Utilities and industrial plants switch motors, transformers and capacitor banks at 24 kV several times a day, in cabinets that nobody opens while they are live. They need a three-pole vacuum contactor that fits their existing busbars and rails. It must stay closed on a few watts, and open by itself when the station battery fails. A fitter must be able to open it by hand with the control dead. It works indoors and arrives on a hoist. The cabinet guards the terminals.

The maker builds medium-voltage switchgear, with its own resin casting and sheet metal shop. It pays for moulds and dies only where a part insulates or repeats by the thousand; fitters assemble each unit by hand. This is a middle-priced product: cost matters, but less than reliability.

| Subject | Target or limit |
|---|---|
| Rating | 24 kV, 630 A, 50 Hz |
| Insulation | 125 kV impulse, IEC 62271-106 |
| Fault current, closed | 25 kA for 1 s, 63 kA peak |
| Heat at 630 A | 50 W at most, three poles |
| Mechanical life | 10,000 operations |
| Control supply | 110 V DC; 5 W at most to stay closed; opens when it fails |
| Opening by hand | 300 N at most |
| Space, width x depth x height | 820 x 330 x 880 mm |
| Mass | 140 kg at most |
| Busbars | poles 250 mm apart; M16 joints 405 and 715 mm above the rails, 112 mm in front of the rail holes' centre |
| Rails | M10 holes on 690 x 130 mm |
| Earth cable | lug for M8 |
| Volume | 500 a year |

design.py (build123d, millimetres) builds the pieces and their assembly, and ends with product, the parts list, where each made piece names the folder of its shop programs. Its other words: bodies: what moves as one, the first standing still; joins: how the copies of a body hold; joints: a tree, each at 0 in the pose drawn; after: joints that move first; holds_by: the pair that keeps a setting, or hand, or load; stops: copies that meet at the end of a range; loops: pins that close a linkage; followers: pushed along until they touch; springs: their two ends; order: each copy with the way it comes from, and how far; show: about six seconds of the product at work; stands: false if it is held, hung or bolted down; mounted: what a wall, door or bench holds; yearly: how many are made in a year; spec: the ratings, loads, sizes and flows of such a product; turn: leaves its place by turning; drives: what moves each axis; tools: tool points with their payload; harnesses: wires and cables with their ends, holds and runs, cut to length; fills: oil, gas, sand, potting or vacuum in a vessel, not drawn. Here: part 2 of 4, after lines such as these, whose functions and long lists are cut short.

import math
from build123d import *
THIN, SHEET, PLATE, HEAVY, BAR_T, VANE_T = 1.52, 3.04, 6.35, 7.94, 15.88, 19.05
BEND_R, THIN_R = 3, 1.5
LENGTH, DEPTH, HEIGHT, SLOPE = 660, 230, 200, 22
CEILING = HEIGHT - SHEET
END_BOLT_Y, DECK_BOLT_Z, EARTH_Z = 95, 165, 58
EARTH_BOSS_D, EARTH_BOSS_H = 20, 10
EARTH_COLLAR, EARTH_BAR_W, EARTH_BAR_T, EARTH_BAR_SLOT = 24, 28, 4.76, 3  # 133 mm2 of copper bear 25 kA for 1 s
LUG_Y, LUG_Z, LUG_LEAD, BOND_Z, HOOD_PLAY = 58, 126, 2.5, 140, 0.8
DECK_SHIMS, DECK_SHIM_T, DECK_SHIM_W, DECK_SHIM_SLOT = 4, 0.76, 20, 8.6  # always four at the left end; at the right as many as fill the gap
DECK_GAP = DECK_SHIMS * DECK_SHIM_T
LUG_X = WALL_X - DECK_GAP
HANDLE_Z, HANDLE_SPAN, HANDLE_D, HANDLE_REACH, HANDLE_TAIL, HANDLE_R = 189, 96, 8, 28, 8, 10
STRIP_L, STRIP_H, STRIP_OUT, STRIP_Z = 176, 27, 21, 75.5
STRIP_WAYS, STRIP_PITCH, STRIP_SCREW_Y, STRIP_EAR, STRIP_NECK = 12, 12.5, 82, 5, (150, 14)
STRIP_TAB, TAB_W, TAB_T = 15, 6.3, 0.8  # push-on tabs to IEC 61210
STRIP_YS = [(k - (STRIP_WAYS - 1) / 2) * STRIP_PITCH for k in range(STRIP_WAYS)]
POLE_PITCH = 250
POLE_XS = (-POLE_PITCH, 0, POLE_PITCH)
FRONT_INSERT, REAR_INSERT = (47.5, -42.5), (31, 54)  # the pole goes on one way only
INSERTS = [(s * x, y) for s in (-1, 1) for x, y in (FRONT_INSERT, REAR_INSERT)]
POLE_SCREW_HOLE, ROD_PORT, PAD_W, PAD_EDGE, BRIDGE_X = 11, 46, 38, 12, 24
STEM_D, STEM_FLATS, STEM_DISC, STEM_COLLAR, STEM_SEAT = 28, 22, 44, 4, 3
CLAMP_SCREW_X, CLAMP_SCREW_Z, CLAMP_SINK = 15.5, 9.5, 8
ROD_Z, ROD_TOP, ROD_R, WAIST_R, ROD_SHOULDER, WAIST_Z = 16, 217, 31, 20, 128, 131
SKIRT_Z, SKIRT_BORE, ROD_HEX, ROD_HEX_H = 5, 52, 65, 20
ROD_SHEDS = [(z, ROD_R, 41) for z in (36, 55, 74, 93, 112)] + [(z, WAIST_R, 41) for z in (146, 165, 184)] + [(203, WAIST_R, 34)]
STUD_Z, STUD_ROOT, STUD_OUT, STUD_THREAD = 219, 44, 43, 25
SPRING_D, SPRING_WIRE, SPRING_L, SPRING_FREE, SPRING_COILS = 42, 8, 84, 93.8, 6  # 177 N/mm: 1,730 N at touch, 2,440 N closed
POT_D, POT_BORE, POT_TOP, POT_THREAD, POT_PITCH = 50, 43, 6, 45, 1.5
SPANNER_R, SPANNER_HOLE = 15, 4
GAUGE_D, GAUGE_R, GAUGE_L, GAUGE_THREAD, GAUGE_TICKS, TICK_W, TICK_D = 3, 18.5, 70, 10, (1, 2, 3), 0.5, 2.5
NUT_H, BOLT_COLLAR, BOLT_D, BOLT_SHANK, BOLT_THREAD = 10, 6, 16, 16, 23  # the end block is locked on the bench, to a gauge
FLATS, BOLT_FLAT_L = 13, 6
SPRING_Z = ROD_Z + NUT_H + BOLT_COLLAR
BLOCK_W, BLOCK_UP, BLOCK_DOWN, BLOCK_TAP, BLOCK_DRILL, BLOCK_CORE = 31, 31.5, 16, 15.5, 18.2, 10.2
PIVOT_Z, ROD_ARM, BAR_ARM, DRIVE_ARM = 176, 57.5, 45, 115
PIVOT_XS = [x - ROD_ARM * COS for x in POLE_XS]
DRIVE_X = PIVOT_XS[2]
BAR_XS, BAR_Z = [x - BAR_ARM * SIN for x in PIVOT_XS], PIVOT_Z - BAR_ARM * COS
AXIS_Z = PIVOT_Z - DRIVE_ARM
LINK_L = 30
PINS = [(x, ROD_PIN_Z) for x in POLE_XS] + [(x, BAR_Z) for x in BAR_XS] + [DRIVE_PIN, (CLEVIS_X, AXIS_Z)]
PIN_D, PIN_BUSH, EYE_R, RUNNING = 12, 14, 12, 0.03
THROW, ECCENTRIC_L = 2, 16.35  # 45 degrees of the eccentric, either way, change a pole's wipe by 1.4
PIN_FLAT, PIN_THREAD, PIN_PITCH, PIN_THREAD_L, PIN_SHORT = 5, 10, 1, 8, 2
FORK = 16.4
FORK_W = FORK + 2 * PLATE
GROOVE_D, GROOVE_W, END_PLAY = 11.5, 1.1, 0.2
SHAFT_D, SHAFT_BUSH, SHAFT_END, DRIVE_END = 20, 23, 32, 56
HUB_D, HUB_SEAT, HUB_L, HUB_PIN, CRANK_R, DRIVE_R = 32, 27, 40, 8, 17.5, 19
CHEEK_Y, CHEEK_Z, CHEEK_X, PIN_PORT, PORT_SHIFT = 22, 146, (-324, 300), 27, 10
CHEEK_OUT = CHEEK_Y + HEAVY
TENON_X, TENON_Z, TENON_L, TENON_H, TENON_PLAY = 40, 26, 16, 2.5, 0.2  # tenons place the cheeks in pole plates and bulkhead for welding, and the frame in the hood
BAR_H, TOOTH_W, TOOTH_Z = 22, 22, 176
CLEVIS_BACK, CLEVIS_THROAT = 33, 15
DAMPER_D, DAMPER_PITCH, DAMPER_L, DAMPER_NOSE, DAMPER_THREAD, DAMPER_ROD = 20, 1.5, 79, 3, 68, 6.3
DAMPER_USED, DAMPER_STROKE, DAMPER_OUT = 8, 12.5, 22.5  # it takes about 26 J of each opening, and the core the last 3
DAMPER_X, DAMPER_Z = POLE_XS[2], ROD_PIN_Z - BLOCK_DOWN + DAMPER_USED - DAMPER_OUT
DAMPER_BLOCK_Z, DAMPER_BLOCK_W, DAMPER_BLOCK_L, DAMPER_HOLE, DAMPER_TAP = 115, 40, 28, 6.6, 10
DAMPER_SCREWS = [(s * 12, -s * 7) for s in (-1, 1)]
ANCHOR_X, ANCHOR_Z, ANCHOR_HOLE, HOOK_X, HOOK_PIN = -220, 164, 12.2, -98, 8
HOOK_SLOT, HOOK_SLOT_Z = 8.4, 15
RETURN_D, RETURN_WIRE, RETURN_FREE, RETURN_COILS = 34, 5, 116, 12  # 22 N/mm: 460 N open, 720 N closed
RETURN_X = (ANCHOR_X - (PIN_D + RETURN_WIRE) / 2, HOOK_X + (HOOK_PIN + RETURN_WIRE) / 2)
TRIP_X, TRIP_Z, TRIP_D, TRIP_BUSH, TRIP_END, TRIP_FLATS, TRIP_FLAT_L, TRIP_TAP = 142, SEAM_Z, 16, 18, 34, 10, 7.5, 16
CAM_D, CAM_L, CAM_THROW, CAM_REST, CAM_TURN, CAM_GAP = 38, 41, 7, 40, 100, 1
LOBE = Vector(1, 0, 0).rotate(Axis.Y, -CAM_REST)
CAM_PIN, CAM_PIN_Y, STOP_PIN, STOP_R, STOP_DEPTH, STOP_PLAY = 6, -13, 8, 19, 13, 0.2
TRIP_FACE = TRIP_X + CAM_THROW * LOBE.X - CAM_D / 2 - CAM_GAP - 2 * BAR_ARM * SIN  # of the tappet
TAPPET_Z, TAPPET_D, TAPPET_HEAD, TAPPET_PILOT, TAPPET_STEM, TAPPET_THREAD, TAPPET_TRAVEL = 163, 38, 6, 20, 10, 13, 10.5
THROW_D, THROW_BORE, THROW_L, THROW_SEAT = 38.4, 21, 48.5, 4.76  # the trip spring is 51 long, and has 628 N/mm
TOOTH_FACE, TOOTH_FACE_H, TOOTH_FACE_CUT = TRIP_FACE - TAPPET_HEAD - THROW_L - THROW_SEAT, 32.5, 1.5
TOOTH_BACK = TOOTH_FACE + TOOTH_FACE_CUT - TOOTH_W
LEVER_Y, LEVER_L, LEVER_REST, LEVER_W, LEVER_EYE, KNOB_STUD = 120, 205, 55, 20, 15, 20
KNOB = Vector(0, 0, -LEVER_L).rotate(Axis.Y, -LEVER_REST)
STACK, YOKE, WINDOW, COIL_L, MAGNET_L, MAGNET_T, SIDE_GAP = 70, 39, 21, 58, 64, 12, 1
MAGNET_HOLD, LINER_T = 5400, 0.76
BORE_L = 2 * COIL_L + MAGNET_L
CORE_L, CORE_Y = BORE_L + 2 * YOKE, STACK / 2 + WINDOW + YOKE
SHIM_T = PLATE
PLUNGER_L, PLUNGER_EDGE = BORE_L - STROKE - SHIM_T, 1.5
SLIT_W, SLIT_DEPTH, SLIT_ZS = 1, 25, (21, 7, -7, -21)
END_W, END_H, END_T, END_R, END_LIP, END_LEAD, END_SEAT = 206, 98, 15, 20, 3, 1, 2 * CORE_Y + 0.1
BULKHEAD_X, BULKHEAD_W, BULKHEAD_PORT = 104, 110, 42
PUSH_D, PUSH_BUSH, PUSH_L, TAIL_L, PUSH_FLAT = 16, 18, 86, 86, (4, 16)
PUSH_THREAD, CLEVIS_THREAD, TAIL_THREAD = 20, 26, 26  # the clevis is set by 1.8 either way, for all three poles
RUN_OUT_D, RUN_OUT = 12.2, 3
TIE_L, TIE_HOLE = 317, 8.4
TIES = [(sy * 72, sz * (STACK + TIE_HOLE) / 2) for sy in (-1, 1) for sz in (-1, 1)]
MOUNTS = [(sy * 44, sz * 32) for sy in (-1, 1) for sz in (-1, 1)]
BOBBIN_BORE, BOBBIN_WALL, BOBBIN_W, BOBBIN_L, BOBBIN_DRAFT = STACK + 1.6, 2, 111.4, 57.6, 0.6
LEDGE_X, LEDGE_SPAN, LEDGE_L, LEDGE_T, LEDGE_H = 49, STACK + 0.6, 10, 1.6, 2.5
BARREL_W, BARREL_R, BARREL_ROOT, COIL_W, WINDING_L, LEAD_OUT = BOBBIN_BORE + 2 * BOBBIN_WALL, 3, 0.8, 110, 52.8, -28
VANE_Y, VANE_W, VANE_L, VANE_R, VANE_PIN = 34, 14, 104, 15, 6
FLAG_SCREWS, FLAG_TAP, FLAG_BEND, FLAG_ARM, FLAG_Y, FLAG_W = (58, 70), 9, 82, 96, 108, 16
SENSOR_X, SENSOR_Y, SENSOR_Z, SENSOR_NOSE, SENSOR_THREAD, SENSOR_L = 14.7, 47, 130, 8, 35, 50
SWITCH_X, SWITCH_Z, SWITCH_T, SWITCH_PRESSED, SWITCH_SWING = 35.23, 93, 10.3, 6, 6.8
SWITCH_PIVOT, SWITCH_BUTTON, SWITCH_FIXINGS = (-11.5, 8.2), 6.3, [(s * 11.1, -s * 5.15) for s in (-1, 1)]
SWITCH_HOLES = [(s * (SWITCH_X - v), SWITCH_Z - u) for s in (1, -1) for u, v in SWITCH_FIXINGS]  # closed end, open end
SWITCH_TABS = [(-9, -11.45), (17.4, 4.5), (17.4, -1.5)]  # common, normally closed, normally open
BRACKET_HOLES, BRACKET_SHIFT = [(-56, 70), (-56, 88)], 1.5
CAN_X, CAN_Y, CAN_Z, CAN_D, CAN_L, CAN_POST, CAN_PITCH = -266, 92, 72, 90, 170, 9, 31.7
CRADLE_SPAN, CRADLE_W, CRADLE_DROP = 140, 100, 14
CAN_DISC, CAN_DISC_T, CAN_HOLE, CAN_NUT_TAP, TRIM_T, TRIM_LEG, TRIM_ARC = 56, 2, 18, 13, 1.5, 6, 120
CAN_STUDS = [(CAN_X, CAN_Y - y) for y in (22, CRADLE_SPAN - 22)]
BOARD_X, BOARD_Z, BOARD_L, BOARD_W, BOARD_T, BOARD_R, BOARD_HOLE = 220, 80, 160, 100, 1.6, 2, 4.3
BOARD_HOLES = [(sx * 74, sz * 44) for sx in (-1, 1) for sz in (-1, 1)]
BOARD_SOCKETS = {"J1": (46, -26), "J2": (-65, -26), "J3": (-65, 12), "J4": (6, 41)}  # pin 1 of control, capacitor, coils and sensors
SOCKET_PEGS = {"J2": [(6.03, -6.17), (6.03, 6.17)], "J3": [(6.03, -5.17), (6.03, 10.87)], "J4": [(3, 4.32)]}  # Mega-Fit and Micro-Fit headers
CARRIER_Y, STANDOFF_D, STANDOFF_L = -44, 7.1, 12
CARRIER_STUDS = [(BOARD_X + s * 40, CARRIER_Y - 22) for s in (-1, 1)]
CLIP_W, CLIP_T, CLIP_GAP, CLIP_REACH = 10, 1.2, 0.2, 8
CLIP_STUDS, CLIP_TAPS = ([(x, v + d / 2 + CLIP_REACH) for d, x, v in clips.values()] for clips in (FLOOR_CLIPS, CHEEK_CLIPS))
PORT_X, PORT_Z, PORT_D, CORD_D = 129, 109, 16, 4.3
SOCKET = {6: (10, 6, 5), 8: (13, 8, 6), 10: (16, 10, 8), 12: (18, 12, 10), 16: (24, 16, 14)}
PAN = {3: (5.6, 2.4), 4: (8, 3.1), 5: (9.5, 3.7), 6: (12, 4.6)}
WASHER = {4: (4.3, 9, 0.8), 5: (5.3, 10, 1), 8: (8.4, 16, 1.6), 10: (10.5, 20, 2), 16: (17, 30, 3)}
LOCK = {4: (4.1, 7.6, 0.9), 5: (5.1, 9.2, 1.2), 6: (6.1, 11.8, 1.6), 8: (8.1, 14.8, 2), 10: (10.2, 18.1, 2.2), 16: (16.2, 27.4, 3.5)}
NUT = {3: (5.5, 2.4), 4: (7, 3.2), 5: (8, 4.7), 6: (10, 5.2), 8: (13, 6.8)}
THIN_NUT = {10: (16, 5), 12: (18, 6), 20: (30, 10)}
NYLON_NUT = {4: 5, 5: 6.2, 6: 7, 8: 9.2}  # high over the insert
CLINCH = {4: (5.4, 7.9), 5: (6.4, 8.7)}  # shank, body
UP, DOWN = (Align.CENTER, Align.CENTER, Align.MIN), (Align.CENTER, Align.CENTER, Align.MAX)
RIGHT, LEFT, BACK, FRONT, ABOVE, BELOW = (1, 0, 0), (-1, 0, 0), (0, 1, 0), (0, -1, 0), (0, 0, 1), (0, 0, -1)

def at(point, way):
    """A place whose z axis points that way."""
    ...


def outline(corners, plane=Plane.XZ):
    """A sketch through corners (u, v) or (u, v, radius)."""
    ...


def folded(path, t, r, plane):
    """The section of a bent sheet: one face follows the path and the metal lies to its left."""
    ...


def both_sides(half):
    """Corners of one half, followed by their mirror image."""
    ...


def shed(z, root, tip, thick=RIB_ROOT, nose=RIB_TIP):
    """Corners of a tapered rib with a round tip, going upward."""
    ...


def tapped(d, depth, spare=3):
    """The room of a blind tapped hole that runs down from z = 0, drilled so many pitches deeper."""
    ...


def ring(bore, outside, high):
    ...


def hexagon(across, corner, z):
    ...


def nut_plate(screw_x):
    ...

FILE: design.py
def make_clamp_nut_plate():
    return nut_plate(CLAMP_SCREW_X)


def make_rod_stud():
    """Its shoulder, which bears on the conical washer under the clamp, lies at z = 0; the knurled root is cast in."""
    with BuildPart() as stud:
        revolve(outline([(0, STUD_OUT), (5, STUD_OUT), (6, STUD_OUT - 1), (6, 0), (STEM_D / 2, 0), (STEM_D / 2, -17, 2), (11, -20, 2), (11, -26, 2),
                         (STEM_D / 2, -29, 2), (STEM_D / 2, -STUD_ROOT, 7), (0, -STUD_ROOT)]))
    return stud.part


def spring_cup_bar():
    r, top = POT_D / 2, SPRING_Z + SPRING_L + POT_TOP - ROD_Z
    grooves = [c for z in (24, 52) for c in ((r, z), (r - 1, z + 2), (r - 1, z + 10), (r, z + 12))]
    with BuildPart() as bar:
        revolve(outline([(0, 0), (r, 0), *grooves, (r, top, 8), (0, top)]))
    return bar.part


def make_spring_cup():
    with BuildPart() as cup:
        add(spring_cup_bar())
        Cylinder(POT_BORE / 2, SPRING_Z + SPRING_L - ROD_Z, align=UP, mode=Mode.SUBTRACT)
        Cylinder(POT_THREAD / 2, NUT_H, align=UP, mode=Mode.SUBTRACT)
    return cup.part


def make_insulating_rod():
    sheds = [[c for z, r, tip in ROD_SHEDS if r == root for c in shed(z, root, tip, 7, 2)] for root in (ROD_R, WAIST_R)]
    stud, cup = make_rod_stud(), spring_cup_bar()
    with BuildPart() as rod:
        corners = [(0, SKIRT_Z), (ROD_R, SKIRT_Z), *sheds[0], (ROD_R, ROD_SHOULDER, 8), (WAIST_R, WAIST_Z, 4), *sheds[1], (WAIST_R, ROD_TOP, 2), (0, ROD_TOP)]
        revolve(outline(corners))
        extrude(hexagon(ROD_HEX, 5, SKIRT_Z), ROD_HEX_H)  # a box spanner tightens the rod into the stem, with 40 N m
        Cone(SKIRT_BORE / 2 + 0.5, SKIRT_BORE / 2, ROD_Z, align=UP, mode=Mode.SUBTRACT)  # the earthed cup lies back in this skirt
        with Locations((0, 0, ROD_Z)):
            add(cup, mode=Mode.SUBTRACT)
        with Locations((0, 0, STUD_Z)):
            add(stud, mode=Mode.SUBTRACT)
    return rod.part


def spanner_places():
    return PolarLocations(SPANNER_R, 2, 45)


def gauge_places():
    return PolarLocations(GAUGE_R, 4)


def make_cup_nut():
    with BuildPart() as nut:
        add(ring(BOLT_D, POT_THREAD, NUT_H))
        with spanner_places():
            Hole(SPANNER_HOLE / 2)  # for a pin spanner; they vent the cup
        with gauge_places():
            Hole(GAUGE_D / 2)  # once the rod is tight, the nearest is turned toward the crank and takes the wipe gauge
    return nut.part


def make_wipe_gauge():
    """Open, its end is set level with the end block's underside. Closed, it stands out by the wipe, which is reset when the third tick no longer shows."""
    r = GAUGE_D / 2
    ticks = [c for z in GAUGE_TICKS for c in ((r, z), (TICK_D / 2, z), (TICK_D / 2, z + TICK_W), (r, z + TICK_W))]
    with BuildPart() as gauge:
        revolve(outline([(0, 0), (r, 0), *ticks, (r, GAUGE_L - 0.4), (r - 0.4, GAUGE_L), (0, GAUGE_L)]))
    return gauge.part


def make_spring_bolt():
    """The underside of its collar lies at z = 0."""
    r, collar, pilot, tip = BOLT_D / 2 - 0.04, POT_BORE / 2 - 0.05, SPRING_D / 2 - SPRING_WIRE - 0.75, -BOLT_SHANK - BOLT_THREAD
    with BuildPart() as bolt:
        revolve(outline([(0, tip), (5, tip), (6, tip + 1), (6, -BOLT_SHANK), (r, -BOLT_SHANK), (r, 0), (collar, 0), (collar, BOLT_COLLAR),
                         (pilot, BOLT_COLLAR), (pilot, BOLT_COLLAR + 10), (pilot - 2, BOLT_COLLAR + 12), (0, BOLT_COLLAR + 12)]))
        with Locations([(s * (FLATS / 2 + 2), 0, -BOLT_SHANK) for s in (-1, 1)]):
            Box(4, BOLT_D, BOLT_FLAT_L, align=UP, mode=Mode.SUBTRACT)
    return bolt.part


def make_contact_spring():
    return ring(SPRING_D - 2 * SPRING_WIRE, SPRING_D, SPRING_L)  # the room of its coils


def make_end_block():
    with BuildPart() as block:
        extrude(outline(both_sides([(BLOCK_W / 2, -BLOCK_DOWN, 8), (BLOCK_W / 2, BLOCK_UP, 4)])), BAR_T / 2, both=True)
        with Locations(at((0, 0, 0), FRONT)):
            Hole(SHAFT_BUSH / 2)
        with Locations((0, 0, BLOCK_UP)):
            Hole(6, BLOCK_TAP)
            Hole(BLOCK_CORE / 2, BLOCK_DRILL)  # blind, so that the bush is backed over its whole width
    return block.part


def eccentric_bar():
    with BuildPart() as bar:
        Cylinder((SHAFT_D - RUNNING) / 2, ECCENTRIC_L)
        chamfer(bar.edges().filter_by(GeomType.CIRCLE), 0.5)
    return bar.part


def make_eccentric():
    """The end block swings on it. Its pin turns it to set the wipe, and the pin's nut then clamps it between the crank plates."""
    with BuildPart() as eccentric:
        add(eccentric_bar())
        with BuildSketch():
            with Locations((-THROW, 0)):
                Circle(PIN_D / 2 + 0.02)
            with Locations((-THROW - PIN_FLAT - 0.15, 0)):
                Rectangle(PIN_D, PIN_D, align=(Align.MAX, Align.CENTER), mode=Mode.SUBTRACT)
            fillet(vertices().group_by(Axis.X)[0], 2.8)
        extrude(amount=ECCENTRIC_L, both=True, mode=Mode.SUBTRACT)
    return eccentric.part


def eccentric_pin_bar():
    r, end, shoulder = (PIN_D - RUNNING) / 2, PIN_THREAD / 2, FORK_W - PIN_SHORT
    tip, (across, high) = shoulder + PIN_THREAD_L, THIN_NUT[PIN_THREAD]
    with BuildPart() as bar:
        revolve(outline([(0, 0), (r, 0), (r, shoulder - 0.5), (r - 0.5, shoulder), (end, shoulder), (end, tip - 0.6), (end - 0.6, tip), (0, tip)]))
        with BuildSketch():
            RegularPolygon(across / 2, 6, major_radius=False)
        extrude(amount=-high)
    return bar.part


def make_eccentric_pin():
    with BuildPart() as pin:
        add(eccentric_pin_bar())
        with Locations((-PIN_FLAT, 0, PLATE / 2)):
            Box(PIN_D, PIN_D, 2 * FORK_W, align=(Align.MAX, Align.CENTER, Align.MIN), mode=Mode.SUBTRACT)  # the flat carries the eccentric round
    return pin.part


# ---------------------------------------------------------------- frame and linkage


def cheek_plate():
    edge, foot = BULKHEAD_X + HEAVY, AXIS_Z - END_H / 2
    knee, tab = DAMPER_BLOCK_Z + 18, DAMPER_BLOCK_Z - 18
    left, right = (DAMPER_X + s * (DAMPER_BLOCK_W / 2 + 2) for s in (-1, 1))
    corners = [(CHEEK_X[0], CEILING), (CHEEK_X[0], CHEEK_Z, 10), (edge, CHEEK_Z, 12), (edge, foot), (edge + 14, foot, 8), (DRIVE_X + 24, knee, 8),
               (left, knee, 5), (left, tab, 8), (right, tab, 8), (right, CHEEK_Z, 12), (CHEEK_X[1], CHEEK_Z, 10), (CHEEK_X[1], CEILING)]
    with BuildPart() as cheek:
        extrude(outline(corners), HEAVY / 2, both=True)
        with Locations([(x, 0, CEILING - PLATE) for x in POLE_XS]):
            with Locations((BRIDGE_X - TENON_PLAY, 0)):
                Box(FRONT_INSERT[0] + PAD_EDGE - BRIDGE_X + 2 * TENON_PLAY, HEAVY, PLATE, align=(Align.MIN, Align.CENTER, Align.MIN), mode=Mode.SUBTRACT)  # for a pole plate
            with Locations((TENON_X, 0)):
                Box(TENON_L, HEAVY, PLATE + TENON_H, align=UP)
        with Locations(at((edge, 0, AXIS_Z + TENON_Z), LEFT) * Rot(0, 0, 90)):
            Box(TENON_L, HEAVY, TENON_H, align=UP)
        with BuildSketch(Plane.XZ):
            with Locations([(x, PIVOT_Z) for x in PIVOT_XS]):
                Circle(SHAFT_BUSH / 2)  # each seat is drilled and reamed through both cheeks of the welded frame, which lies open on its side
            with Locations((TRIP_X, TRIP_Z)):
                Circle(TRIP_BUSH / 2)
            with Locations([(x - PORT_SHIFT / 2, z) for x, z in PINS[:3]]):
                SlotCenterToCenter(PORT_SHIFT, PIN_PORT)  # with the covers off, the wipe gauge shows here, and 16 mm sockets reach the eccentric's pin and nut
            with Locations((ANCHOR_X, ANCHOR_Z)):
                Circle(ANCHOR_HOLE / 2)
            with Locations((PORT_X, PORT_Z)):
                Circle(PORT_D / 2)  # a sensor's cable crosses here, under the bar
            with Locations([(DAMPER_X + x, DAMPER_BLOCK_Z + z) for x, z in DAMPER_SCREWS]):
                Circle(DAMPER_HOLE / 2)
        extrude(amount=HEAVY, both=True, mode=Mode.SUBTRACT)
    return cheek.part


def make_front_cheek():
    with BuildPart() as cheek:
        add(cheek_plate())
        with Locations([at((x, 0, z), FRONT) for x, z in CLIP_TAPS]):
            Hole(2)
    return cheek.part


def make_rear_cheek():
    slack = math.degrees(STOP_PLAY / STOP_R)
    with BuildPart() as cheek:
        add(cheek_plate())
        with Locations([at((DRIVE_X + x, 0, z), BACK) for x, z in BRACKET_HOLES]):
            Hole(2.5)
        with Locations([at((DRIVE_X + x, 0, z), BACK) for x, z in SWITCH_HOLES[2:]]):
            Hole(4)  # room for the tips of the switch's screws
        with BuildSketch(Plane.XZ):
            with BuildLine():
                sweep_of_pin = CenterArc((TRIP_X, TRIP_Z), STOP_R, CAM_REST + slack, CAM_TURN - 2 * slack)
            SlotArc(sweep_of_pin, STOP_PIN + 2 * STOP_PLAY)  # its ends stop the trip cam
        extrude(amount=HEAVY, both=True, mode=Mode.SUBTRACT)
    return cheek.part


def make_pole_plate():
    """It is welded across both cheeks. A pole's four screws clamp the hood between it and the pole."""
    front, rear, side, gap = FRONT_INSERT[0] + PAD_EDGE, REAR_INSERT[0] + PAD_EDGE, CHEEK_OUT + PAD_W, CHEEK_OUT + TENON_PLAY / 2
    corners = [(-front, -side, 8), (front, -side, 8), (front, side, 8), (-rear, side, 8), (-rear, gap, 2), (BRIDGE_X, gap), (BRIDGE_X, -gap), (-front, -gap, 2)]
    with BuildPart() as plate:
        extrude(outline(corners, Plane.XY), PLATE, dir=BELOW)
        with Locations(INSERTS):
            Hole(POLE_SCREW_HOLE / 2)
        with Locations([(TENON_X, s * (CHEEK_Y + HEAVY / 2)) for s in (-1, 1)]):
            Box(TENON_L + TENON_PLAY, HEAVY + TENON_PLAY, PLATE, align=DOWN, mode=Mode.SUBTRACT)
    return plate.part


def make_bulkhead():
    with BuildPart() as plate:
        with BuildSketch():
            RectangleRounded(BULKHEAD_W, END_H, 6)
            Circle(BULKHEAD_PORT / 2, mode=Mode.SUBTRACT)
            with Locations(MOUNTS):
                Circle(4.5, mode=Mode.SUBTRACT)
            with Locations([(s * (CHEEK_Y + HEAVY / 2), TENON_Z) for s in (-1, 1)]):
                Rectangle(HEAVY + TENON_PLAY, TENON_L + TENON_PLAY, mode=Mode.SUBTRACT)
        extrude(amount=HEAVY)
    return plate.part


def crank_plate(boss, down, pins):
    with BuildPart() as plate:
        with BuildSketch(Plane.XZ):
            Circle(boss)
            with Locations((ROD_ARM, 0), (0, -down)):
                Circle(EYE_R)
            for angle, arm in ((0, ROD_ARM), (-90, down)):
                lean = (boss - EYE_R) / arm
                side = math.sqrt(1 - lean**2)
                flank = [(boss * lean, -boss * side), (arm + EYE_R * lean, -EYE_R * side)]
                Polygon(*flank, *[(u, -v) for u, v in flank[::-1]], align=None, rotation=angle)
            fillet(vertices().sort_by_distance((boss, -boss, 0))[0], 12)
            Circle(HUB_SEAT / 2 + 0.05, mode=Mode.SUBTRACT)
            with Locations((ROD_ARM - THROW, 0), *[(0, -arm) for arm in pins]):
                Circle(PIN_D / 2, mode=Mode.SUBTRACT)  # these, the hub's bore and its cross hole are cut in one jig, after welding
        extrude(amount=PLATE / 2, both=True)
    return plate.part


def make_crank_plate():
    return crank_plate(CRANK_R, BAR_ARM, [BAR_ARM])


def make_drive_plate():
    return crank_plate(DRIVE_R, DRIVE_ARM, [BAR_ARM, DRIVE_ARM])


def make_crank_hub():
    with BuildPart() as hub:
        Cylinder(HUB_SEAT / 2, HUB_L, rotation=(90, 0, 0))
        chamfer(hub.edges().filter_by(GeomType.CIRCLE), 0.5)
        Cylinder(HUB_D / 2, FORK, rotation=(90, 0, 0))
        with Locations(at((0, 0, 0), FRONT)):
            Hole(SHAFT_D / 2)
        Hole(HUB_PIN / 2)
    return hub.part


def shaft_bar(end):
    with BuildPart() as bar:
        with Locations(at((0, -SHAFT_END, 0), BACK)):
            Cylinder((SHAFT_D - RUNNING) / 2, SHAFT_END + end, align=UP)
        chamfer(bar.edges().filter_by(GeomType.CIRCLE), 1.2)
    return bar.part


def make_crank_shaft():
    with BuildPart() as bar:
        add(shaft_bar(SHAFT_END))
        Hole(HUB_PIN / 2)
    return bar.part


def make_drive_shaft():
    with BuildPart() as bar:
        add(shaft_bar(DRIVE_END))
        Hole(HUB_PIN / 2)
        with Locations(at((0, VANE_Y + VANE_T / 2, 0), RIGHT)):
            Hole(VANE_PIN / 2)
    return bar.part


def connecting_bar_blank():
    h, end, top = BAR_H / 2, POLE_PITCH + EYE_R, TOOTH_Z - BAR_Z
    teeth = [(middle - BAR_XS[1] + x, z, r) for middle in (TOOTH_FACE + TOOTH_FACE_CUT - TOOTH_W / 2, HOOK_X) for x, z, r in both_sides([(TOOTH_W / 2, h, 4), (TOOTH_W / 2, top, 8)])]
    with BuildPart() as blank:
        extrude(outline([(-end, -h, 10), (end, -h, 10), (end, h, 10), *teeth, (-end, h, 10)]), BAR_T / 2, both=True)
    return blank.part


def make_connecting_bar():
    """Its middle eye lies at the origin. The opening spring hooks into its forked tooth, and the other carries the trip tappet."""
    hook, top = HOOK_X - BAR_XS[1], TOOTH_Z - BAR_Z
    with BuildPart() as bar:
        add(connecting_bar_blank())
        with Locations([at((x, 0, 0), FRONT) for x in POLE_XS]):
            Hole(PIN_BUSH / 2)
        with Locations(at((hook, 0, ANCHOR_Z - BAR_Z), FRONT)):
            Hole(HOOK_PIN / 2)
        with Locations((hook, 0, HOOK_SLOT_Z)):
            Box(2 * TOOTH_W, HOOK_SLOT, top, align=UP, mode=Mode.SUBTRACT)
        with Locations((TOOTH_FACE - BAR_XS[1] + TOOTH_W / 2, 0, top - TOOTH_FACE_H)):
            Box(TOOTH_W, BAR_T, TOOTH_FACE_H, align=UP, mode=Mode.SUBTRACT)
        with Locations(at((TOOTH_FACE - BAR_XS[1], 0, TAPPET_Z - BAR_Z), RIGHT)):
            Hole(TAPPET_STEM / 2, TOOTH_W)
    return bar.part


def make_link():
    with BuildPart() as link:
        with BuildSketch(Plane.XZ):
            with Locations((LINK_L / 2, 0)):
                SlotCenterToCenter(LINK_L, 2 * EYE_R)
            with Locations((0, 0), (LINK_L, 0)):
                Circle(PIN_BUSH / 2, mode=Mode.SUBTRACT)
        extrude(amount=BAR_T / 2, both=True)
    return link.part


def make_clevis():
    with BuildPart() as clevis:
        extrude(outline([(-CLEVIS_BACK, -EYE_R), (EYE_R, -EYE_R, 10), (EYE_R, EYE_R, 10), (-CLEVIS_BACK, EYE_R)]), FORK_W / 2, both=True)
        throat = [(-CLEVIS_THROAT, -FORK / 2, 3), (2 * EYE_R, -FORK / 2), (2 * EYE_R, FORK / 2), (-CLEVIS_THROAT, FORK / 2, 3)]
        extrude(outline(throat, Plane.XY), EYE_R, both=True, mode=Mode.SUBTRACT)
        with Locations(at((0, 0, 0), FRONT)):
            Hole(PIN_D / 2)
        with Locations(at((-CLEVIS_BACK, 0, 0), LEFT)):
            Hole(6, CLEVIS_BACK)
    return clevis.part


def groove(z):
    """Corners of a DIN 471 groove in a 12 pin, from z upward."""
    r = (PIN_D - RUNNING) / 2
    return [(r, z), (GROOVE_D / 2, z), (GROOVE_D / 2, z + GROOVE_W), (r, z + GROOVE_W)]


def make_joint_pin():
    r, grip = (PIN_D - RUNNING) / 2, FORK_W + END_PLAY
    with BuildPart() as pin:
        revolve(outline([(0, -2.5), (7.5, -2.5), (8, -2), (8, 0), (r, 0), *groove(grip), (r, grip + 2.5), (r - 0.5, grip + 3.5), (0, grip + 3.5)]))
    return pin.part


def make_anchor_pin():
    r, grip = (PIN_D - RUNNING) / 2, CHEEK_OUT + END_PLAY / 2
    half = [*groove(grip), (r, grip + 3), (r - 0.5, grip + 4), (0, grip + 4)]
    with BuildPart() as pin:
        revolve(outline([(u, -v) for u, v in half[::-1]] + half))
    return pin.part


def make_opening_spring():
    length, wire, mean = RETURN_X[1] - RETURN_X[0], RETURN_WIRE / 2, RETURN_D - RETURN_WIRE
    with BuildPart() as spring:
        with Locations((0, 0, mean - wire)):
            add(ring(mean - RETURN_WIRE, RETURN_D, length - 2 * (mean - wire)))
        for z, way in ((mean / 2, BACK), (length - mean / 2, FRONT)):
            with BuildSketch(Plane.XY.offset(z)):
                with Locations((mean / 2, 0)):
                    Circle(wire)
            revolve(axis=Axis((0, 0, z), way), revolution_arc=270)
            with Locations((-mean / 4, 0, z + way[1] * mean / 2)):
                Box(mean / 2 + 1, RETURN_WIRE + 0.2, RETURN_WIRE + 0.2)  # the wire's way from the last coil to the hook
        Box(2 * RETURN_D, 2 * RETURN_D, length, align=UP, mode=Mode.INTERSECT)
    return spring.part


def make_damper_block():
    hole = tapped(6, DAMPER_TAP)
    with BuildPart() as block:
        Box(DAMPER_BLOCK_W, 2 * CHEEK_Y, DAMPER_BLOCK_L)
        Hole(DAMPER_D / 2)
        with Locations([at((x, s * CHEEK_Y, z), (0, s, 0)) for s in (-1, 1) for x, z in DAMPER_SCREWS]):
            add(hole, mode=Mode.SUBTRACT)
    return block.part


# ---------------------------------------------------------------- hand trip


def trip_shaft_bar():
    with BuildPart() as bar:
        with Locations(at((0, -TRIP_END, 0), BACK)):
            Cylinder((TRIP_D - RUNNING) / 2, TRIP_END + LEVER_Y + TRIP_FLAT_L, align=UP)
        chamfer(bar.edges().filter_by(GeomType.CIRCLE), 0.8)
    return bar.part


def make_trip_shaft():
    end, hole = LEVER_Y + TRIP_FLAT_L, tapped(6, TRIP_TAP)
    with BuildPart() as shaft:
        add(trip_shaft_bar())
        with Locations((0, CAM_PIN_Y, 0)):
            Hole(CAM_PIN / 2)
        with Locations(at((0, end, 0), BACK)):
            add(hole, mode=Mode.SUBTRACT)
            with Locations([(s * (TRIP_FLATS / 2 + 2), 0) for s in (-1, 1)]):
                Box(4, TRIP_D, TRIP_FLAT_L, align=DOWN, mode=Mode.SUBTRACT)  # for the lever
    return shaft.part


def trip_cam_bar():
    with BuildPart() as bar:
        Cylinder(CAM_D / 2, CAM_L, rotation=(90, 0, 0))
        chamfer(bar.edges().filter_by(GeomType.CIRCLE), 0.5)
    return bar.part


def make_trip_cam():
    """A greased eccentric. It fills the room between its bushes' flanges, and so keeps the shaft in."""
    with BuildPart() as cam:
        add(trip_cam_bar())
        with Locations(at(-CAM_THROW * LOBE, BACK)):
            Hole(TRIP_D / 2)
        with Locations((-CAM_THROW * LOBE.X, CAM_PIN_Y, 0)):
            Hole(CAM_PIN / 2)
        with Locations(at((STOP_R - CAM_THROW) * LOBE + (0, CAM_L / 2, 0), BACK)):
            Hole(STOP_PIN / 2, STOP_DEPTH)
    return cam.part


def make_trip_tappet():
    """The face on which the cam bears lies at z = 0. Its pilot stops on the seat before the spring is solid."""
    head, pilot, stem = TAPPET_D / 2, TAPPET_PILOT / 2, TAPPET_STEM / 2 - 0.03
    stop, shoulder = TAPPET_HEAD + THROW_L - TAPPET_TRAVEL, TRIP_FACE - TOOTH_BACK
    tip = shoulder + TAPPET_THREAD
    with BuildPart() as tappet:
        revolve(outline([(0, 0), (head - 0.5, 0), (head, 0.5), (head, TAPPET_HEAD), (pilot, TAPPET_HEAD), (pilot, stop - 1), (pilot - 1, stop),
                         (stem, stop), (stem, shoulder), (4, shoulder), (4, tip - 0.8), (3.2, tip), (0, tip)]))
    return tappet.part


def make_tappet_seat():
    return ring(TAPPET_STEM + 0.5, TAPPET_D, THROW_SEAT)


def make_trip_spring():
    return ring(THROW_BORE, THROW_D, THROW_L)  # the room of its coils


def make_trip_lever():
    """It is lifted to trip, and falls back by its weight."""
    with BuildPart() as lever:
        with BuildSketch(Plane.XZ):
            Circle(LEVER_EYE)
            with Locations((KNOB.X / 2, KNOB.Z / 2)):
                SlotCenterToCenter(LEVER_L, LEVER_W, rotation=LEVER_REST - 90)
            fillet(vertices().sort_by_distance((KNOB.X / 4, KNOB.Z / 4))[:2], 10)
            with Locations((KNOB.X, KNOB.Z)):
                Circle(4, mode=Mode.SUBTRACT)
        extrude(amount=-HEAVY)
        with BuildSketch(Plane.XZ):
            Circle(TRIP_D / 2 + 0.1)
            Rectangle(TRIP_FLATS + 0.2, 2 * TRIP_D, mode=Mode.INTERSECT)
        extrude(amount=-HEAVY, mode=Mode.SUBTRACT)
    return lever.part


# ---------------------------------------------------------------- magnetic actuator


def make_core_half():
    """Both faces of each yoke are ground, two halves at a time, so that the plunger seats without a gap."""
    leg, tooth = CORE_Y - YOKE, STACK / 2 + SIDE_GAP + MAGNET_T
    half = [(MAGNET_L / 2, tooth), (MAGNET_L / 2, leg), (BORE_L / 2, leg), (BORE_L / 2, 0), (CORE_L / 2, 0), (CORE_L / 2, CORE_Y)]
    with BuildPart() as core:
        extrude(outline(both_sides(half), Plane.XY), STACK / 2, both=True)
        Box(CORE_L, PUSH_D + 1, PUSH_D + 1, mode=Mode.SUBTRACT)  # the middle packet is shorter, to pass the rods
    return core.part


def make_magnet():
    with BuildPart() as magnet:
        Box(MAGNET_L - 1, MAGNET_T, STACK)
        chamfer(magnet.edges().filter_by(Axis.Y), 0.5)
    return magnet.part


def make_magnet_liner():
    with BuildPart() as liner:  # not magnetic: it keeps the plunger off the magnet, and near the middle until the bearing plates are on
        with BuildSketch():
            RectangleRounded(MAGNET_L - 1, STACK, 2)
        extrude(amount=LINER_T)
    return liner.part


def make_plunger():
    hole = tapped(12, PUSH_THREAD + RUN_OUT)
    with BuildPart() as plunger:
        Box(PLUNGER_L, STACK, STACK, align=(Align.MIN, Align.CENTER, Align.CENTER))
        chamfer(plunger.edges().filter_by(Axis.X), PLUNGER_EDGE)
        with Locations(at((0, 0, 0), LEFT), at((PLUNGER_L, 0, 0), RIGHT)):
            add(hole, mode=Mode.SUBTRACT)
            Hole(RUN_OUT_D / 2, RUN_OUT)  # clears the end of the rod's thread
        with Locations([(PLUNGER_L / 2, s * STACK / 2, z) for s in (-1, 1) for z in SLIT_ZS]):
            Box(PLUNGER_L, 2 * SLIT_DEPTH, SLIT_W, mode=Mode.SUBTRACT)  # in line with the core's sheets, they break up the eddy currents
    return plunger.part


def make_residual_shim():
    with BuildPart() as shim:  # not magnetic: it weakens the hold at the open end to about 600 N, so that the closing coil can pull away
        with BuildSketch():
            RectangleRounded(STACK - 4, STACK - 4, 4)
            Circle(6.25, mode=Mode.SUBTRACT)
        extrude(amount=SHIM_T)
    return shim.part


def threaded_end(z, way, length):
    """Corners of an M12 end that starts at z."""
    tip = z + way * length
    return [(6, z), (6, tip - way), (5, tip), (0, tip)][::way]


def make_drive_rod():
    r = (PUSH_D - RUNNING) / 2
    with BuildPart() as rod:
        revolve(outline([*threaded_end(0, -1, PUSH_THREAD), (r, 0), (r, PUSH_L - 1), (r - 0.5, PUSH_L), *threaded_end(PUSH_L, 1, CLEVIS_THREAD)]))
        with Locations([(s * (FLATS / 2 + 2), 0, PUSH_FLAT[0]) for s in (-1, 1)]):
            Box(4, PUSH_D, PUSH_FLAT[1] - PUSH_FLAT[0], align=UP, mode=Mode.SUBTRACT)
    return rod.part


def make_tail_rod():
    r = (PUSH_D - RUNNING) / 2
    with BuildPart() as rod:
        revolve(outline([*threaded_end(0, -1, TAIL_THREAD), (r, 0), (r, TAIL_L - 1), (r - 0.5, TAIL_L), (0, TAIL_L)]))
        with Locations([(s * (FLATS / 2 + 2), 0, PUSH_FLAT[0]) for s in (-1, 1)]):
            Box(4, PUSH_D, PUSH_FLAT[1] - PUSH_FLAT[0], align=UP, mode=Mode.SUBTRACT)
    return rod.part

def barrel_section():
    """Crowned above and below, as the mould's slides leave along x."""
    half = BARREL_W / 2
    crown = half * (1 + math.tan(math.radians(BOBBIN_DRAFT)))
    side = [(0, -crown), (half, -half, BARREL_R), (half, half, BARREL_R)]
    return outline(side + [(-c[0], -c[1], *c[2:]) for c in side], Plane.XY)


def barrel_rims(part):
    """The edges in which the barrel meets the flanges."""
    return [edge for edge in part.edges() if abs(edge.center().Z) > WINDING_L / 4 and all(max(abs(v.X), abs(v.Y)) < BARREL_W / 2 + 1 for v in edge.vertices())]


def winding_room(reach):
    """The room round the barrel between the drafted flanges."""
    wide = WINDING_L / 2 + reach * math.tan(math.radians(BOBBIN_DRAFT))
    side = [(0, -WINDING_L / 2), (reach, -wide), (reach, wide)]
    with BuildPart() as room:
        extrude(outline(side + [(-u, -v) for u, v in side]), reach, both=True)
        extrude(barrel_section(), BOBBIN_L, both=True, mode=Mode.SUBTRACT)
        fillet(barrel_rims(room), BARREL_ROOT)
    return room.part


def make_bobbin():
    room = winding_room(BOBBIN_W)
    with BuildPart() as bobbin:
        with BuildSketch():
            RectangleRounded(BOBBIN_W, BOBBIN_W, 22)
        extrude(amount=BOBBIN_L / 2, both=True)
        add(room, mode=Mode.SUBTRACT)
        for way in (ABOVE, BELOW):  # ledges straddle the core, and keep the bore off the plunger
            with BuildSketch(at((0, 0, way[2] * BOBBIN_L / 2), way)):
                with GridLocations(2 * LEDGE_X, LEDGE_SPAN + LEDGE_T, 2, 2):
                    SlotOverall(LEDGE_L, LEDGE_T)
            extrude(amount=LEDGE_H, taper=2)
        with BuildSketch():
            RectangleRounded(BOBBIN_BORE, BOBBIN_BORE, 1)
        extrude(amount=BOBBIN_L / 2, both=True, taper=-BOBBIN_DRAFT, mode=Mode.SUBTRACT)
        with BuildSketch():
            with Locations((LEAD_OUT, BOBBIN_W / 2)):
                SlotOverall(BOBBIN_W - BARREL_W - 2, 3, rotation=90)  # the winding's start comes up through the flange
        extrude(amount=BOBBIN_L, mode=Mode.SUBTRACT)
    return bobbin.part


def make_coil():
    with BuildPart() as coil:  # enamelled wire in nine layers, 0.55 ohm
        with BuildSketch():
            RectangleRounded(COIL_W, COIL_W, BARREL_R + (COIL_W - BARREL_W) / 2)
        extrude(amount=WINDING_L / 2, both=True)
        extrude(barrel_section(), WINDING_L, both=True, mode=Mode.SUBTRACT)
        fillet(barrel_rims(coil), BARREL_ROOT)
    return coil.part


def make_bearing_plate():
    with BuildPart() as plate:
        with BuildSketch():
            RectangleRounded(END_W, END_H, END_R)
            Circle(PUSH_BUSH / 2, mode=Mode.SUBTRACT)
            with Locations(TIES):
                Circle(TIE_HOLE / 2, mode=Mode.SUBTRACT)
            with Locations(MOUNTS):
                Circle(4, mode=Mode.SUBTRACT)
        extrude(amount=END_T + END_LIP)
        seat = [(END_SEAT / 2, END_T), (END_SEAT / 2, END_T + END_LIP - END_LEAD), (END_SEAT / 2 + END_LEAD, END_T + END_LIP)]
        extrude(outline(both_sides(seat)), END_H, both=True, mode=Mode.SUBTRACT)  # its lips keep the core halves together
    return plate.part


# ---------------------------------------------------------------- controls


def make_vane():
    hole = tapped(4, FLAG_TAP)
    with BuildPart() as vane:
        with BuildSketch(Plane.XZ) as flat:
            Circle(VANE_R)
            Rectangle(VANE_W, VANE_L, align=(Align.CENTER, Align.MAX))
            fillet(flat.vertices().filter_by_position(Axis.Y, -VANE_L, -1), 5)
            Circle(SHAFT_D / 2, mode=Mode.SUBTRACT)
        extrude(amount=VANE_T / 2, both=True)
        with Locations(at((0, 0, 0), RIGHT)):
            Hole(VANE_PIN / 2)
        with Locations([at((0, VANE_T / 2, -r), BACK) for r in FLAG_SCREWS]):
            add(hole, mode=Mode.SUBTRACT)
    return vane.part


def make_flag():
    """The shaft's axis is y, and the face that lies on the vane is at y = 0."""
    reach = FLAG_Y - VANE_Y - VANE_T
    with BuildPart() as flag:
        path = [(0, 7 - FLAG_SCREWS[0]), (0, -FLAG_BEND), (reach, -FLAG_BEND), (reach, -FLAG_ARM - 10)]
        extrude(folded(path, THIN, THIN_R, Plane.YZ), FLAG_W / 2, both=True)
        with Locations([at((0, THIN, -r), BACK) for r in FLAG_SCREWS]):
            Hole(2.25, THIN)
    return flag.part


def make_switch_bracket():
    """It lies on the cheek at y = 0; x = 0 is under the drive shaft."""
    ear = SENSOR_X + SENSOR_NOSE + SHEET
    neck, tip = ear - SHEET - BEND_R - 1, SENSOR_Y - CHEEK_OUT + 11
    with BuildPart() as bracket:
        extrude(outline([(-50, 112, 4), (-50, 96, 3), (-67, 96, 4), (-67, 62, 4), (50, 62, 4), (50, 112, 4), *both_sides([(neck, 112, 3), (neck, SENSOR_Z)])]), SHEET, dir=BACK)
        extrude(folded(both_sides([(-ear, tip), (-ear, 0)]), SHEET, BEND_R, Plane.XY.offset(SENSOR_Z)), 11, both=True)
        with Locations(at((0, SENSOR_Y - CHEEK_OUT, SENSOR_Z), RIGHT)):
            Hole(4.25)
        with BuildSketch(Plane.XZ):
            with Locations(BRACKET_HOLES):
                SlotCenterToCenter(2 * BRACKET_SHIFT, 5.5)  # to set the switches' overtravel
        extrude(amount=-SHEET, mode=Mode.SUBTRACT)
        with Locations([at((x, 0, z), BACK) for x, z in SWITCH_HOLES]):
            Hole(1.5)
    return bracket.part


def make_capacitor_bracket():
    """The wall behind the can lies at y = 0, and the can's front end in the cradle. Washer, nut and trim keep the can from earth."""
    axis = CAN_Z - SHEET
    path = [(-CRADLE_SPAN - SHEET, axis - CRADLE_DROP), (-CRADLE_SPAN - SHEET, 0), (SHEET, 0), (SHEET, axis + 30)]
    with BuildPart() as bracket:
        extrude(folded(path, SHEET, BEND_R, Plane.YZ), CRADLE_W / 2, both=True)
        with Locations(at((0, 0, axis), FRONT)):
            Hole(CAN_HOLE / 2)  # for the shoulder washer round the can's M12 stud
            Cylinder(CAN_D / 2 + TRIM_T, CAN_L, align=UP, mode=Mode.SUBTRACT)
        fillet(bracket.edges().filter_by(Axis.Y).filter_by(lambda edge: any(abs(edge.center().Z - z) < 0.01 for _, z in path[::3])), 2)
        with Locations([(x - CAN_X, y - CAN_Y) for x, y in CAN_STUDS]):
            Hole(2.75)
    return bracket.part


def make_board_carrier():
    with BuildPart() as carrier:
        extrude(folded([(-32, 0), (0, 0), (0, BOARD_Z + BOARD_W / 2)], SHEET, BEND_R, Plane.YZ), BOARD_L / 2 + 3, both=True)
        with Locations([at((x, 0, BOARD_Z - SHEET + z), BACK) for x, z in BOARD_HOLES]):
            Hole(STANDOFF_D / 2)
        with Locations([(x - BOARD_X, y - CARRIER_Y) for x, y in CARRIER_STUDS]):
            Hole(2.75)
    return carrier.part


def make_control_board():
    with BuildPart() as board:
        with BuildSketch():
            RectangleRounded(BOARD_L, BOARD_W, BOARD_R)
            with Locations(BOARD_HOLES):
                Circle(BOARD_HOLE / 2, mode=Mode.SUBTRACT)
            with Locations([Pos(BOARD_SOCKETS[ref]) * Pos(peg) for ref, pegs in SOCKET_PEGS.items() for peg in pegs]):
                Circle(1.5, mode=Mode.SUBTRACT)
        extrude(amount=BOARD_T)
    return board.part


# ---------------------------------------------------------------- bought parts


def shank(d, length):
    lead = min(0.12 * d, 0.6)
    return [(0, -length), (d / 2 - lead, -length), (d / 2, lead - length), (d / 2, 0)]


def make_socket_screw(d, length):
    across, high, key = SOCKET[d]
    with BuildPart() as screw:
        revolve(outline([*shank(d, length), (across / 2, 0), (across / 2, high, 0.1 * d), (0, high)]))
        with BuildSketch(Plane.XY.offset(high)):
            RegularPolygon(key / 2, 6, major_radius=False)
        extrude(amount=-0.55 * high, mode=Mode.SUBTRACT)
    return screw.part


def make_pan_screw(d, length):
    across, high = PAN[d]
    with BuildPart() as screw:
        revolve(outline([*shank(d, length), (across / 2, 0), (across / 2, high, 0.55 * high), (0, high)]))
        for plane in (Plane.XZ, Plane.YZ):
            extrude(outline(both_sides([(0.15 * d, 0.4 * high), (0.5 * d, high)]), plane), 0.1 * d, both=True, mode=Mode.SUBTRACT)
    return screw.part


def make_nut(d, across, high):
    with BuildPart() as nut:
        with BuildSketch():
            RegularPolygon(across / 2, 6, major_radius=False)
        extrude(amount=high)
        r = across / 2
        revolve(outline([(d / 2, 0), (r - 0.1, 0), (1.2 * r, 0.12 * r), (1.2 * r, high - 0.12 * r), (r - 0.1, high), (d / 2, high)]), mode=Mode.INTERSECT)
    return nut.part


def make_nylon_nut(d):
    across, high = NUT[d]
    hexagon = make_nut(d, across, high)
    with BuildPart() as nut:
        add(hexagon)
        revolve(outline([(d / 2, high), (0.47 * across, high), (0.4 * across, NYLON_NUT[d]), (d / 2, NYLON_NUT[d])]))
    return nut.part


def make_clinch_nut(d):
    collar, body = (across / 2 for across in CLINCH[d])
    with BuildPart() as nut:
        revolve(outline([(d / 2, -0.9), (collar, -0.9), (collar, 0), (body, 0), (body, 2), (d / 2, 2)]))
    return nut.part


def make_lock_washer(d):
    bore, outside, thick = LOCK[d]
    with BuildPart() as washer:
        add(ring(bore, outside, thick))
        with Locations(Location((outside / 2, 0, thick / 2), (30, 0, 0))):
            Box(0.6 * outside, 0.6, 4 * thick, mode=Mode.SUBTRACT)
    return washer.part


def make_round(d, length, align):
    with BuildPart() as rod:
        Cylinder(d / 2, length, align=align)
    return rod.part


def make_spring_pin(d, length):
    with BuildPart() as pin:
        Cylinder(d / 2, length)
        chamfer(pin.edges().filter_by(GeomType.CIRCLE), 0.1 * d)
        Hole(0.3 * d)
        with Locations((0, -d / 2, 0)):
            Box(0.12 * d, d, length, mode=Mode.SUBTRACT)
    return pin.part


def make_circlip():
    with BuildPart() as clip:
        with BuildSketch():
            with Locations((0, 0.4)):
                Circle(7.2)
            with Locations((0, -3.5)):
                Rectangle(10.1, 9, align=(Align.CENTER, Align.MAX))
            Circle(9.05, mode=Mode.INTERSECT)
            Circle(GROOVE_D / 2, mode=Mode.SUBTRACT)
            Rectangle(3.3, 12, align=(Align.CENTER, Align.MAX), mode=Mode.SUBTRACT)
            with Locations((-3.35, -6.5), (3.35, -6.5)):
                Circle(0.85, mode=Mode.SUBTRACT)
        extrude(amount=1)
    return clip.part


def make_flanged_bush(bore, outside, length, flange):
    r, seat, wall = bore / 2, outside / 2, (outside - bore) / 2
    with BuildPart() as bush:
        revolve(outline([(r, wall - length), (seat - 0.2, wall - length), (seat, wall + 0.6 - length), (seat, 0), (flange / 2, 0), (flange / 2, wall), (r, wall, wall)]))
    return bush.part


def make_ball_knob():
    with BuildPart() as knob:
        with Locations((0, 0, 13)):
            Sphere(16)
        split(bisect_by=Plane.XY)
        Cylinder(4, 15.5, align=UP, mode=Mode.SUBTRACT)
    return knob.part


def make_damper_body():
    with BuildPart() as body:
        Cylinder(DAMPER_D / 2 - DAMPER_PITCH, DAMPER_L, align=DOWN)
        with Locations((0, 0, -DAMPER_NOSE)):
            Cylinder(DAMPER_D / 2, DAMPER_THREAD, align=DOWN)
        with Locations([(0, s * 12.5, -DAMPER_L) for s in (-1, 1)]):
            Box(DAMPER_D, 10, 6, align=UP, mode=Mode.SUBTRACT)  # spanner flats
        Cylinder(DAMPER_ROD / 2 + 0.1, DAMPER_STROKE + 2 * DAMPER_ROD + 2, align=DOWN, mode=Mode.SUBTRACT)
    return body.part


def make_damper_rod():
    r, root, button = DAMPER_ROD / 2, -2 * DAMPER_ROD, DAMPER_OUT - 7
    with BuildPart() as rod:
        revolve(outline([(0, root), (r, root), (r, button), (7.5, button), (7.5, DAMPER_OUT - 2), (5.5, DAMPER_OUT), (0, DAMPER_OUT)]))
    return rod.part


def make_sensor_barrel():
    with BuildPart() as barrel:
        revolve(outline([(0, 0), (4, 0), (4, -SENSOR_THREAD), (3.3, -SENSOR_THREAD), (3.3, -40), (4, -40), (4, -SENSOR_L), (2.8, -SENSOR_L), (2.8, -44), (0, -44)]))
    return barrel.part


def make_switch_body():
    mid = SWITCH_T / 2
    with BuildPart() as body:
        with BuildSketch():
            RectangleRounded(27.8, 15.9, 1)
            with Locations(SWITCH_FIXINGS):
                Circle(1.55, mode=Mode.SUBTRACT)
        extrude(amount=SWITCH_T)
        with Locations([(*SWITCH_PIVOT, z) for z in (1.2, SWITCH_T - 1.2)]):
            Box(3, 2, 2.4)  # ears that hold the lever's pin
        with Locations((*SWITCH_PIVOT, mid)):
            Cylinder(0.8, SWITCH_T - 2, mode=Mode.SUBTRACT)
        with Locations(at((SWITCH_BUTTON, 7.95, mid), BACK)):
            Hole(2, 6)
        with Locations((*SWITCH_TABS[0], mid)):
            Box(0.5, 9, 4.8)
        with Locations([(u, v, mid) for u, v in SWITCH_TABS[1:]]):
            Box(9, 0.5, 4.8)
    return body.part


def make_switch_lever():
    mid = SWITCH_T / 2
    with BuildPart() as lever:
        with Locations(Location((*SWITCH_PIVOT, mid), (0, 0, 6.89))):
            Cylinder(0.7, SWITCH_T - 2.2)
            with Locations((12.5, 0.65, 0)):
                Box(25, 0.5, 4.4)
            with Locations((25, 2.1, -1.95), (25, 2.1, 1.95)):
                Box(3, 3.4, 0.5)
            with Locations((25, 3.6, 0)):
                Cylinder(2.4, 3.2)  # the roller
                Cylinder(0.8, 5)
        with Locations(at((SWITCH_BUTTON, 10.85, mid), FRONT)):
            Cylinder(1.5, 4, align=UP)  # the plunger
    return lever.part


def make_capacitor():
    with BuildPart() as can:
        Cylinder(CAN_D / 2, CAN_L, align=UP)
        fillet(can.edges().filter_by(GeomType.CIRCLE), 2)
        Cylinder(6, 16, align=DOWN)
    return can.part


def make_capacitor_washer():
    with BuildPart() as washer:
        Cylinder(CAN_DISC / 2, CAN_DISC_T, align=UP)
        Cylinder(CAN_HOLE / 2 - 0.1, SHEET - 0.2, align=DOWN)
        Hole(6.1)
    return washer.part


def make_capacitor_nut():
    with BuildPart() as nut:
        Cylinder(15, 3, align=UP)
        with BuildSketch():
            RegularPolygon(19 / 2, 6, major_radius=False)
        extrude(amount=CAN_NUT_TAP + 3)
        Cylinder(6, CAN_NUT_TAP + 1, align=UP, mode=Mode.SUBTRACT)
    return nut.part


def make_cradle_trim():
    r, edge = CAN_D / 2, SHEET / 2
    half = [(r, edge + TRIM_T, 1), (r + TRIM_T + TRIM_LEG, edge + TRIM_T, 1), (r + TRIM_T + TRIM_LEG, edge), (r + TRIM_T, edge)]
    with BuildPart() as trim:
        revolve(outline(half + [(c[0], -c[1], *c[2:]) for c in half[::-1]]), revolution_arc=TRIM_ARC)
    return trim.part


def make_terminal_strip():
    with BuildPart() as strip:
        Box(STRIP_L, STRIP_H, STRIP_OUT, align=UP)
        fillet(strip.edges().group_by(Axis.Z)[-1], 1)
        with BuildSketch():
            RectangleRounded(*STRIP_NECK, 1.5)
        extrude(amount=-6)
        with Locations([(s * STRIP_SCREW_Y, 0, STRIP_OUT) for s in (-1, 1)]):
            CounterBoreHole(2.25, 4.5, STRIP_OUT - STRIP_EAR)
        with Locations([(y, 0, 0) for y in STRIP_YS]):
            Box(TAB_T, TAB_W, 20, mode=Mode.SUBTRACT)
            with Locations((0, -5, 8)):
                Box(10, 22, 10, align=UP, mode=Mode.SUBTRACT)  # the wire comes in from below
            with Locations((0, 0, STRIP_OUT)):
                Hole(3.25, 4)
    return strip.part


def make_strip_contact():
    screw = make_pan_screw(4, 1)
    with BuildPart() as contact:
        with Locations((0, 0, 8)):
            Box(TAB_T, TAB_W, STRIP_TAB + 8, align=DOWN)
            Box(9, 9, 2, align=UP)
        with Locations((0, 0, 10)):
            add(screw)
    return contact.part


def make_cable_clip(d):
    """It stands on z = 0; the bundle runs along y, and the screw is at +x."""
    loop, bend, screw = (d + CLIP_T) / 2, 1 + CLIP_T / 2, d / 2 + CLIP_REACH
    middle, upper, end = loop + CLIP_T / 2, 1.5 * CLIP_T + CLIP_GAP, screw + CLIP_W / 2
    fall = math.degrees(math.asin((middle - upper - bend) / (loop + bend)))
    knee = (loop + bend) * math.cos(math.radians(fall))
    with BuildPart() as clip:
        with BuildLine(Plane.XZ) as path:
            Line((end, CLIP_T / 2), (0, CLIP_T / 2))
            CenterArc((0, middle), loop, -90, -270 - fall)
            CenterArc((knee, upper + bend), bend, 180 - fall, 90 + fall)
            Line((knee, upper), (end, upper))
        with BuildSketch(Plane((end, 0, CLIP_T / 2), x_dir=BACK, z_dir=LEFT)):
            Rectangle(CLIP_W, CLIP_T)
        sweep(path=path.line)
        fillet(clip.edges().filter_by(Axis.Z).group_by(Axis.X)[-1], 4)
        with Locations((screw, 0)):
            Hole(2.2)
    return clip.part


def make_cable_bush():
    r, groove, lip = PORT_D / 2, HEAVY / 2, 2
    half = [(r, groove), (r + lip, groove), (r + lip, groove + lip, 1.5), (CORD_D / 2, groove + lip, 1)]
    with BuildPart() as bush:  # slit, to go round the cable once its plug is through the hole
        revolve(outline(half + [(c[0], -c[1], *c[2:]) for c in half[::-1]]), revolution_arc=358)
    return bush.part


# ---------------------------------------------------------------- places


def washed(d):
    """Height of a plain washer and a lock washer together."""
    return WASHER[d][2] + LOCK[d][2]


def lifted(places, z):
    return [p * Pos(0, 0, z) for p in places]


def behind(places, depth):
    """On the far side of so much metal, facing away."""
    return [p * at((0, 0, -depth), BELOW) for p in places]


def in_poles(*places):
    return [Pos(x, 0, HEIGHT) * p for x in POLE_XS for p in places]


def on_axis(z, way=ABOVE):
    return at((0, 0, z), way)


SIDES = (-1, 1)
ENDS = [Pos(s * LENGTH / 2, 0, 0) * Rot(0, 0, 90 - 90 * s) for s in SIDES]
POSTS = [end * Pos(0, s * HANDLE_SPAN / 2, HANDLE_Z) for end in ENDS for s in SIDES]
DECK_SEATS = [at((sx * LENGTH / 2, sy * END_BOLT_Y, DECK_BOLT_Z), (sx, 0, 0)) for sx in SIDES for sy in SIDES]
EARTH_SEAT = at((-LENGTH / 2 - EARTH_BOSS_H, -END_BOLT_Y, EARTH_Z), LEFT)
DECK_SHIM_SEATS = [seat * Rot(0, 0, turn) * Pos(0, 0, k * DECK_SHIM_T - DECK_GAP - SHEET) for seat, turn in zip(DECK_SEATS, (0, 180, 180, 0)) for k in range(DECK_SHIMS)]
BOND_SEAT, BOSS_SEAT = (at((HEAVY + EARTH_BAR_T - LUG_X, -END_BOLT_Y, z), RIGHT) for z in (BOND_Z, EARTH_Z))
EARTH_BAR = Location(Plane((HEAVY - LUG_X, -END_BOLT_Y, EARTH_Z), x_dir=ABOVE, z_dir=RIGHT))
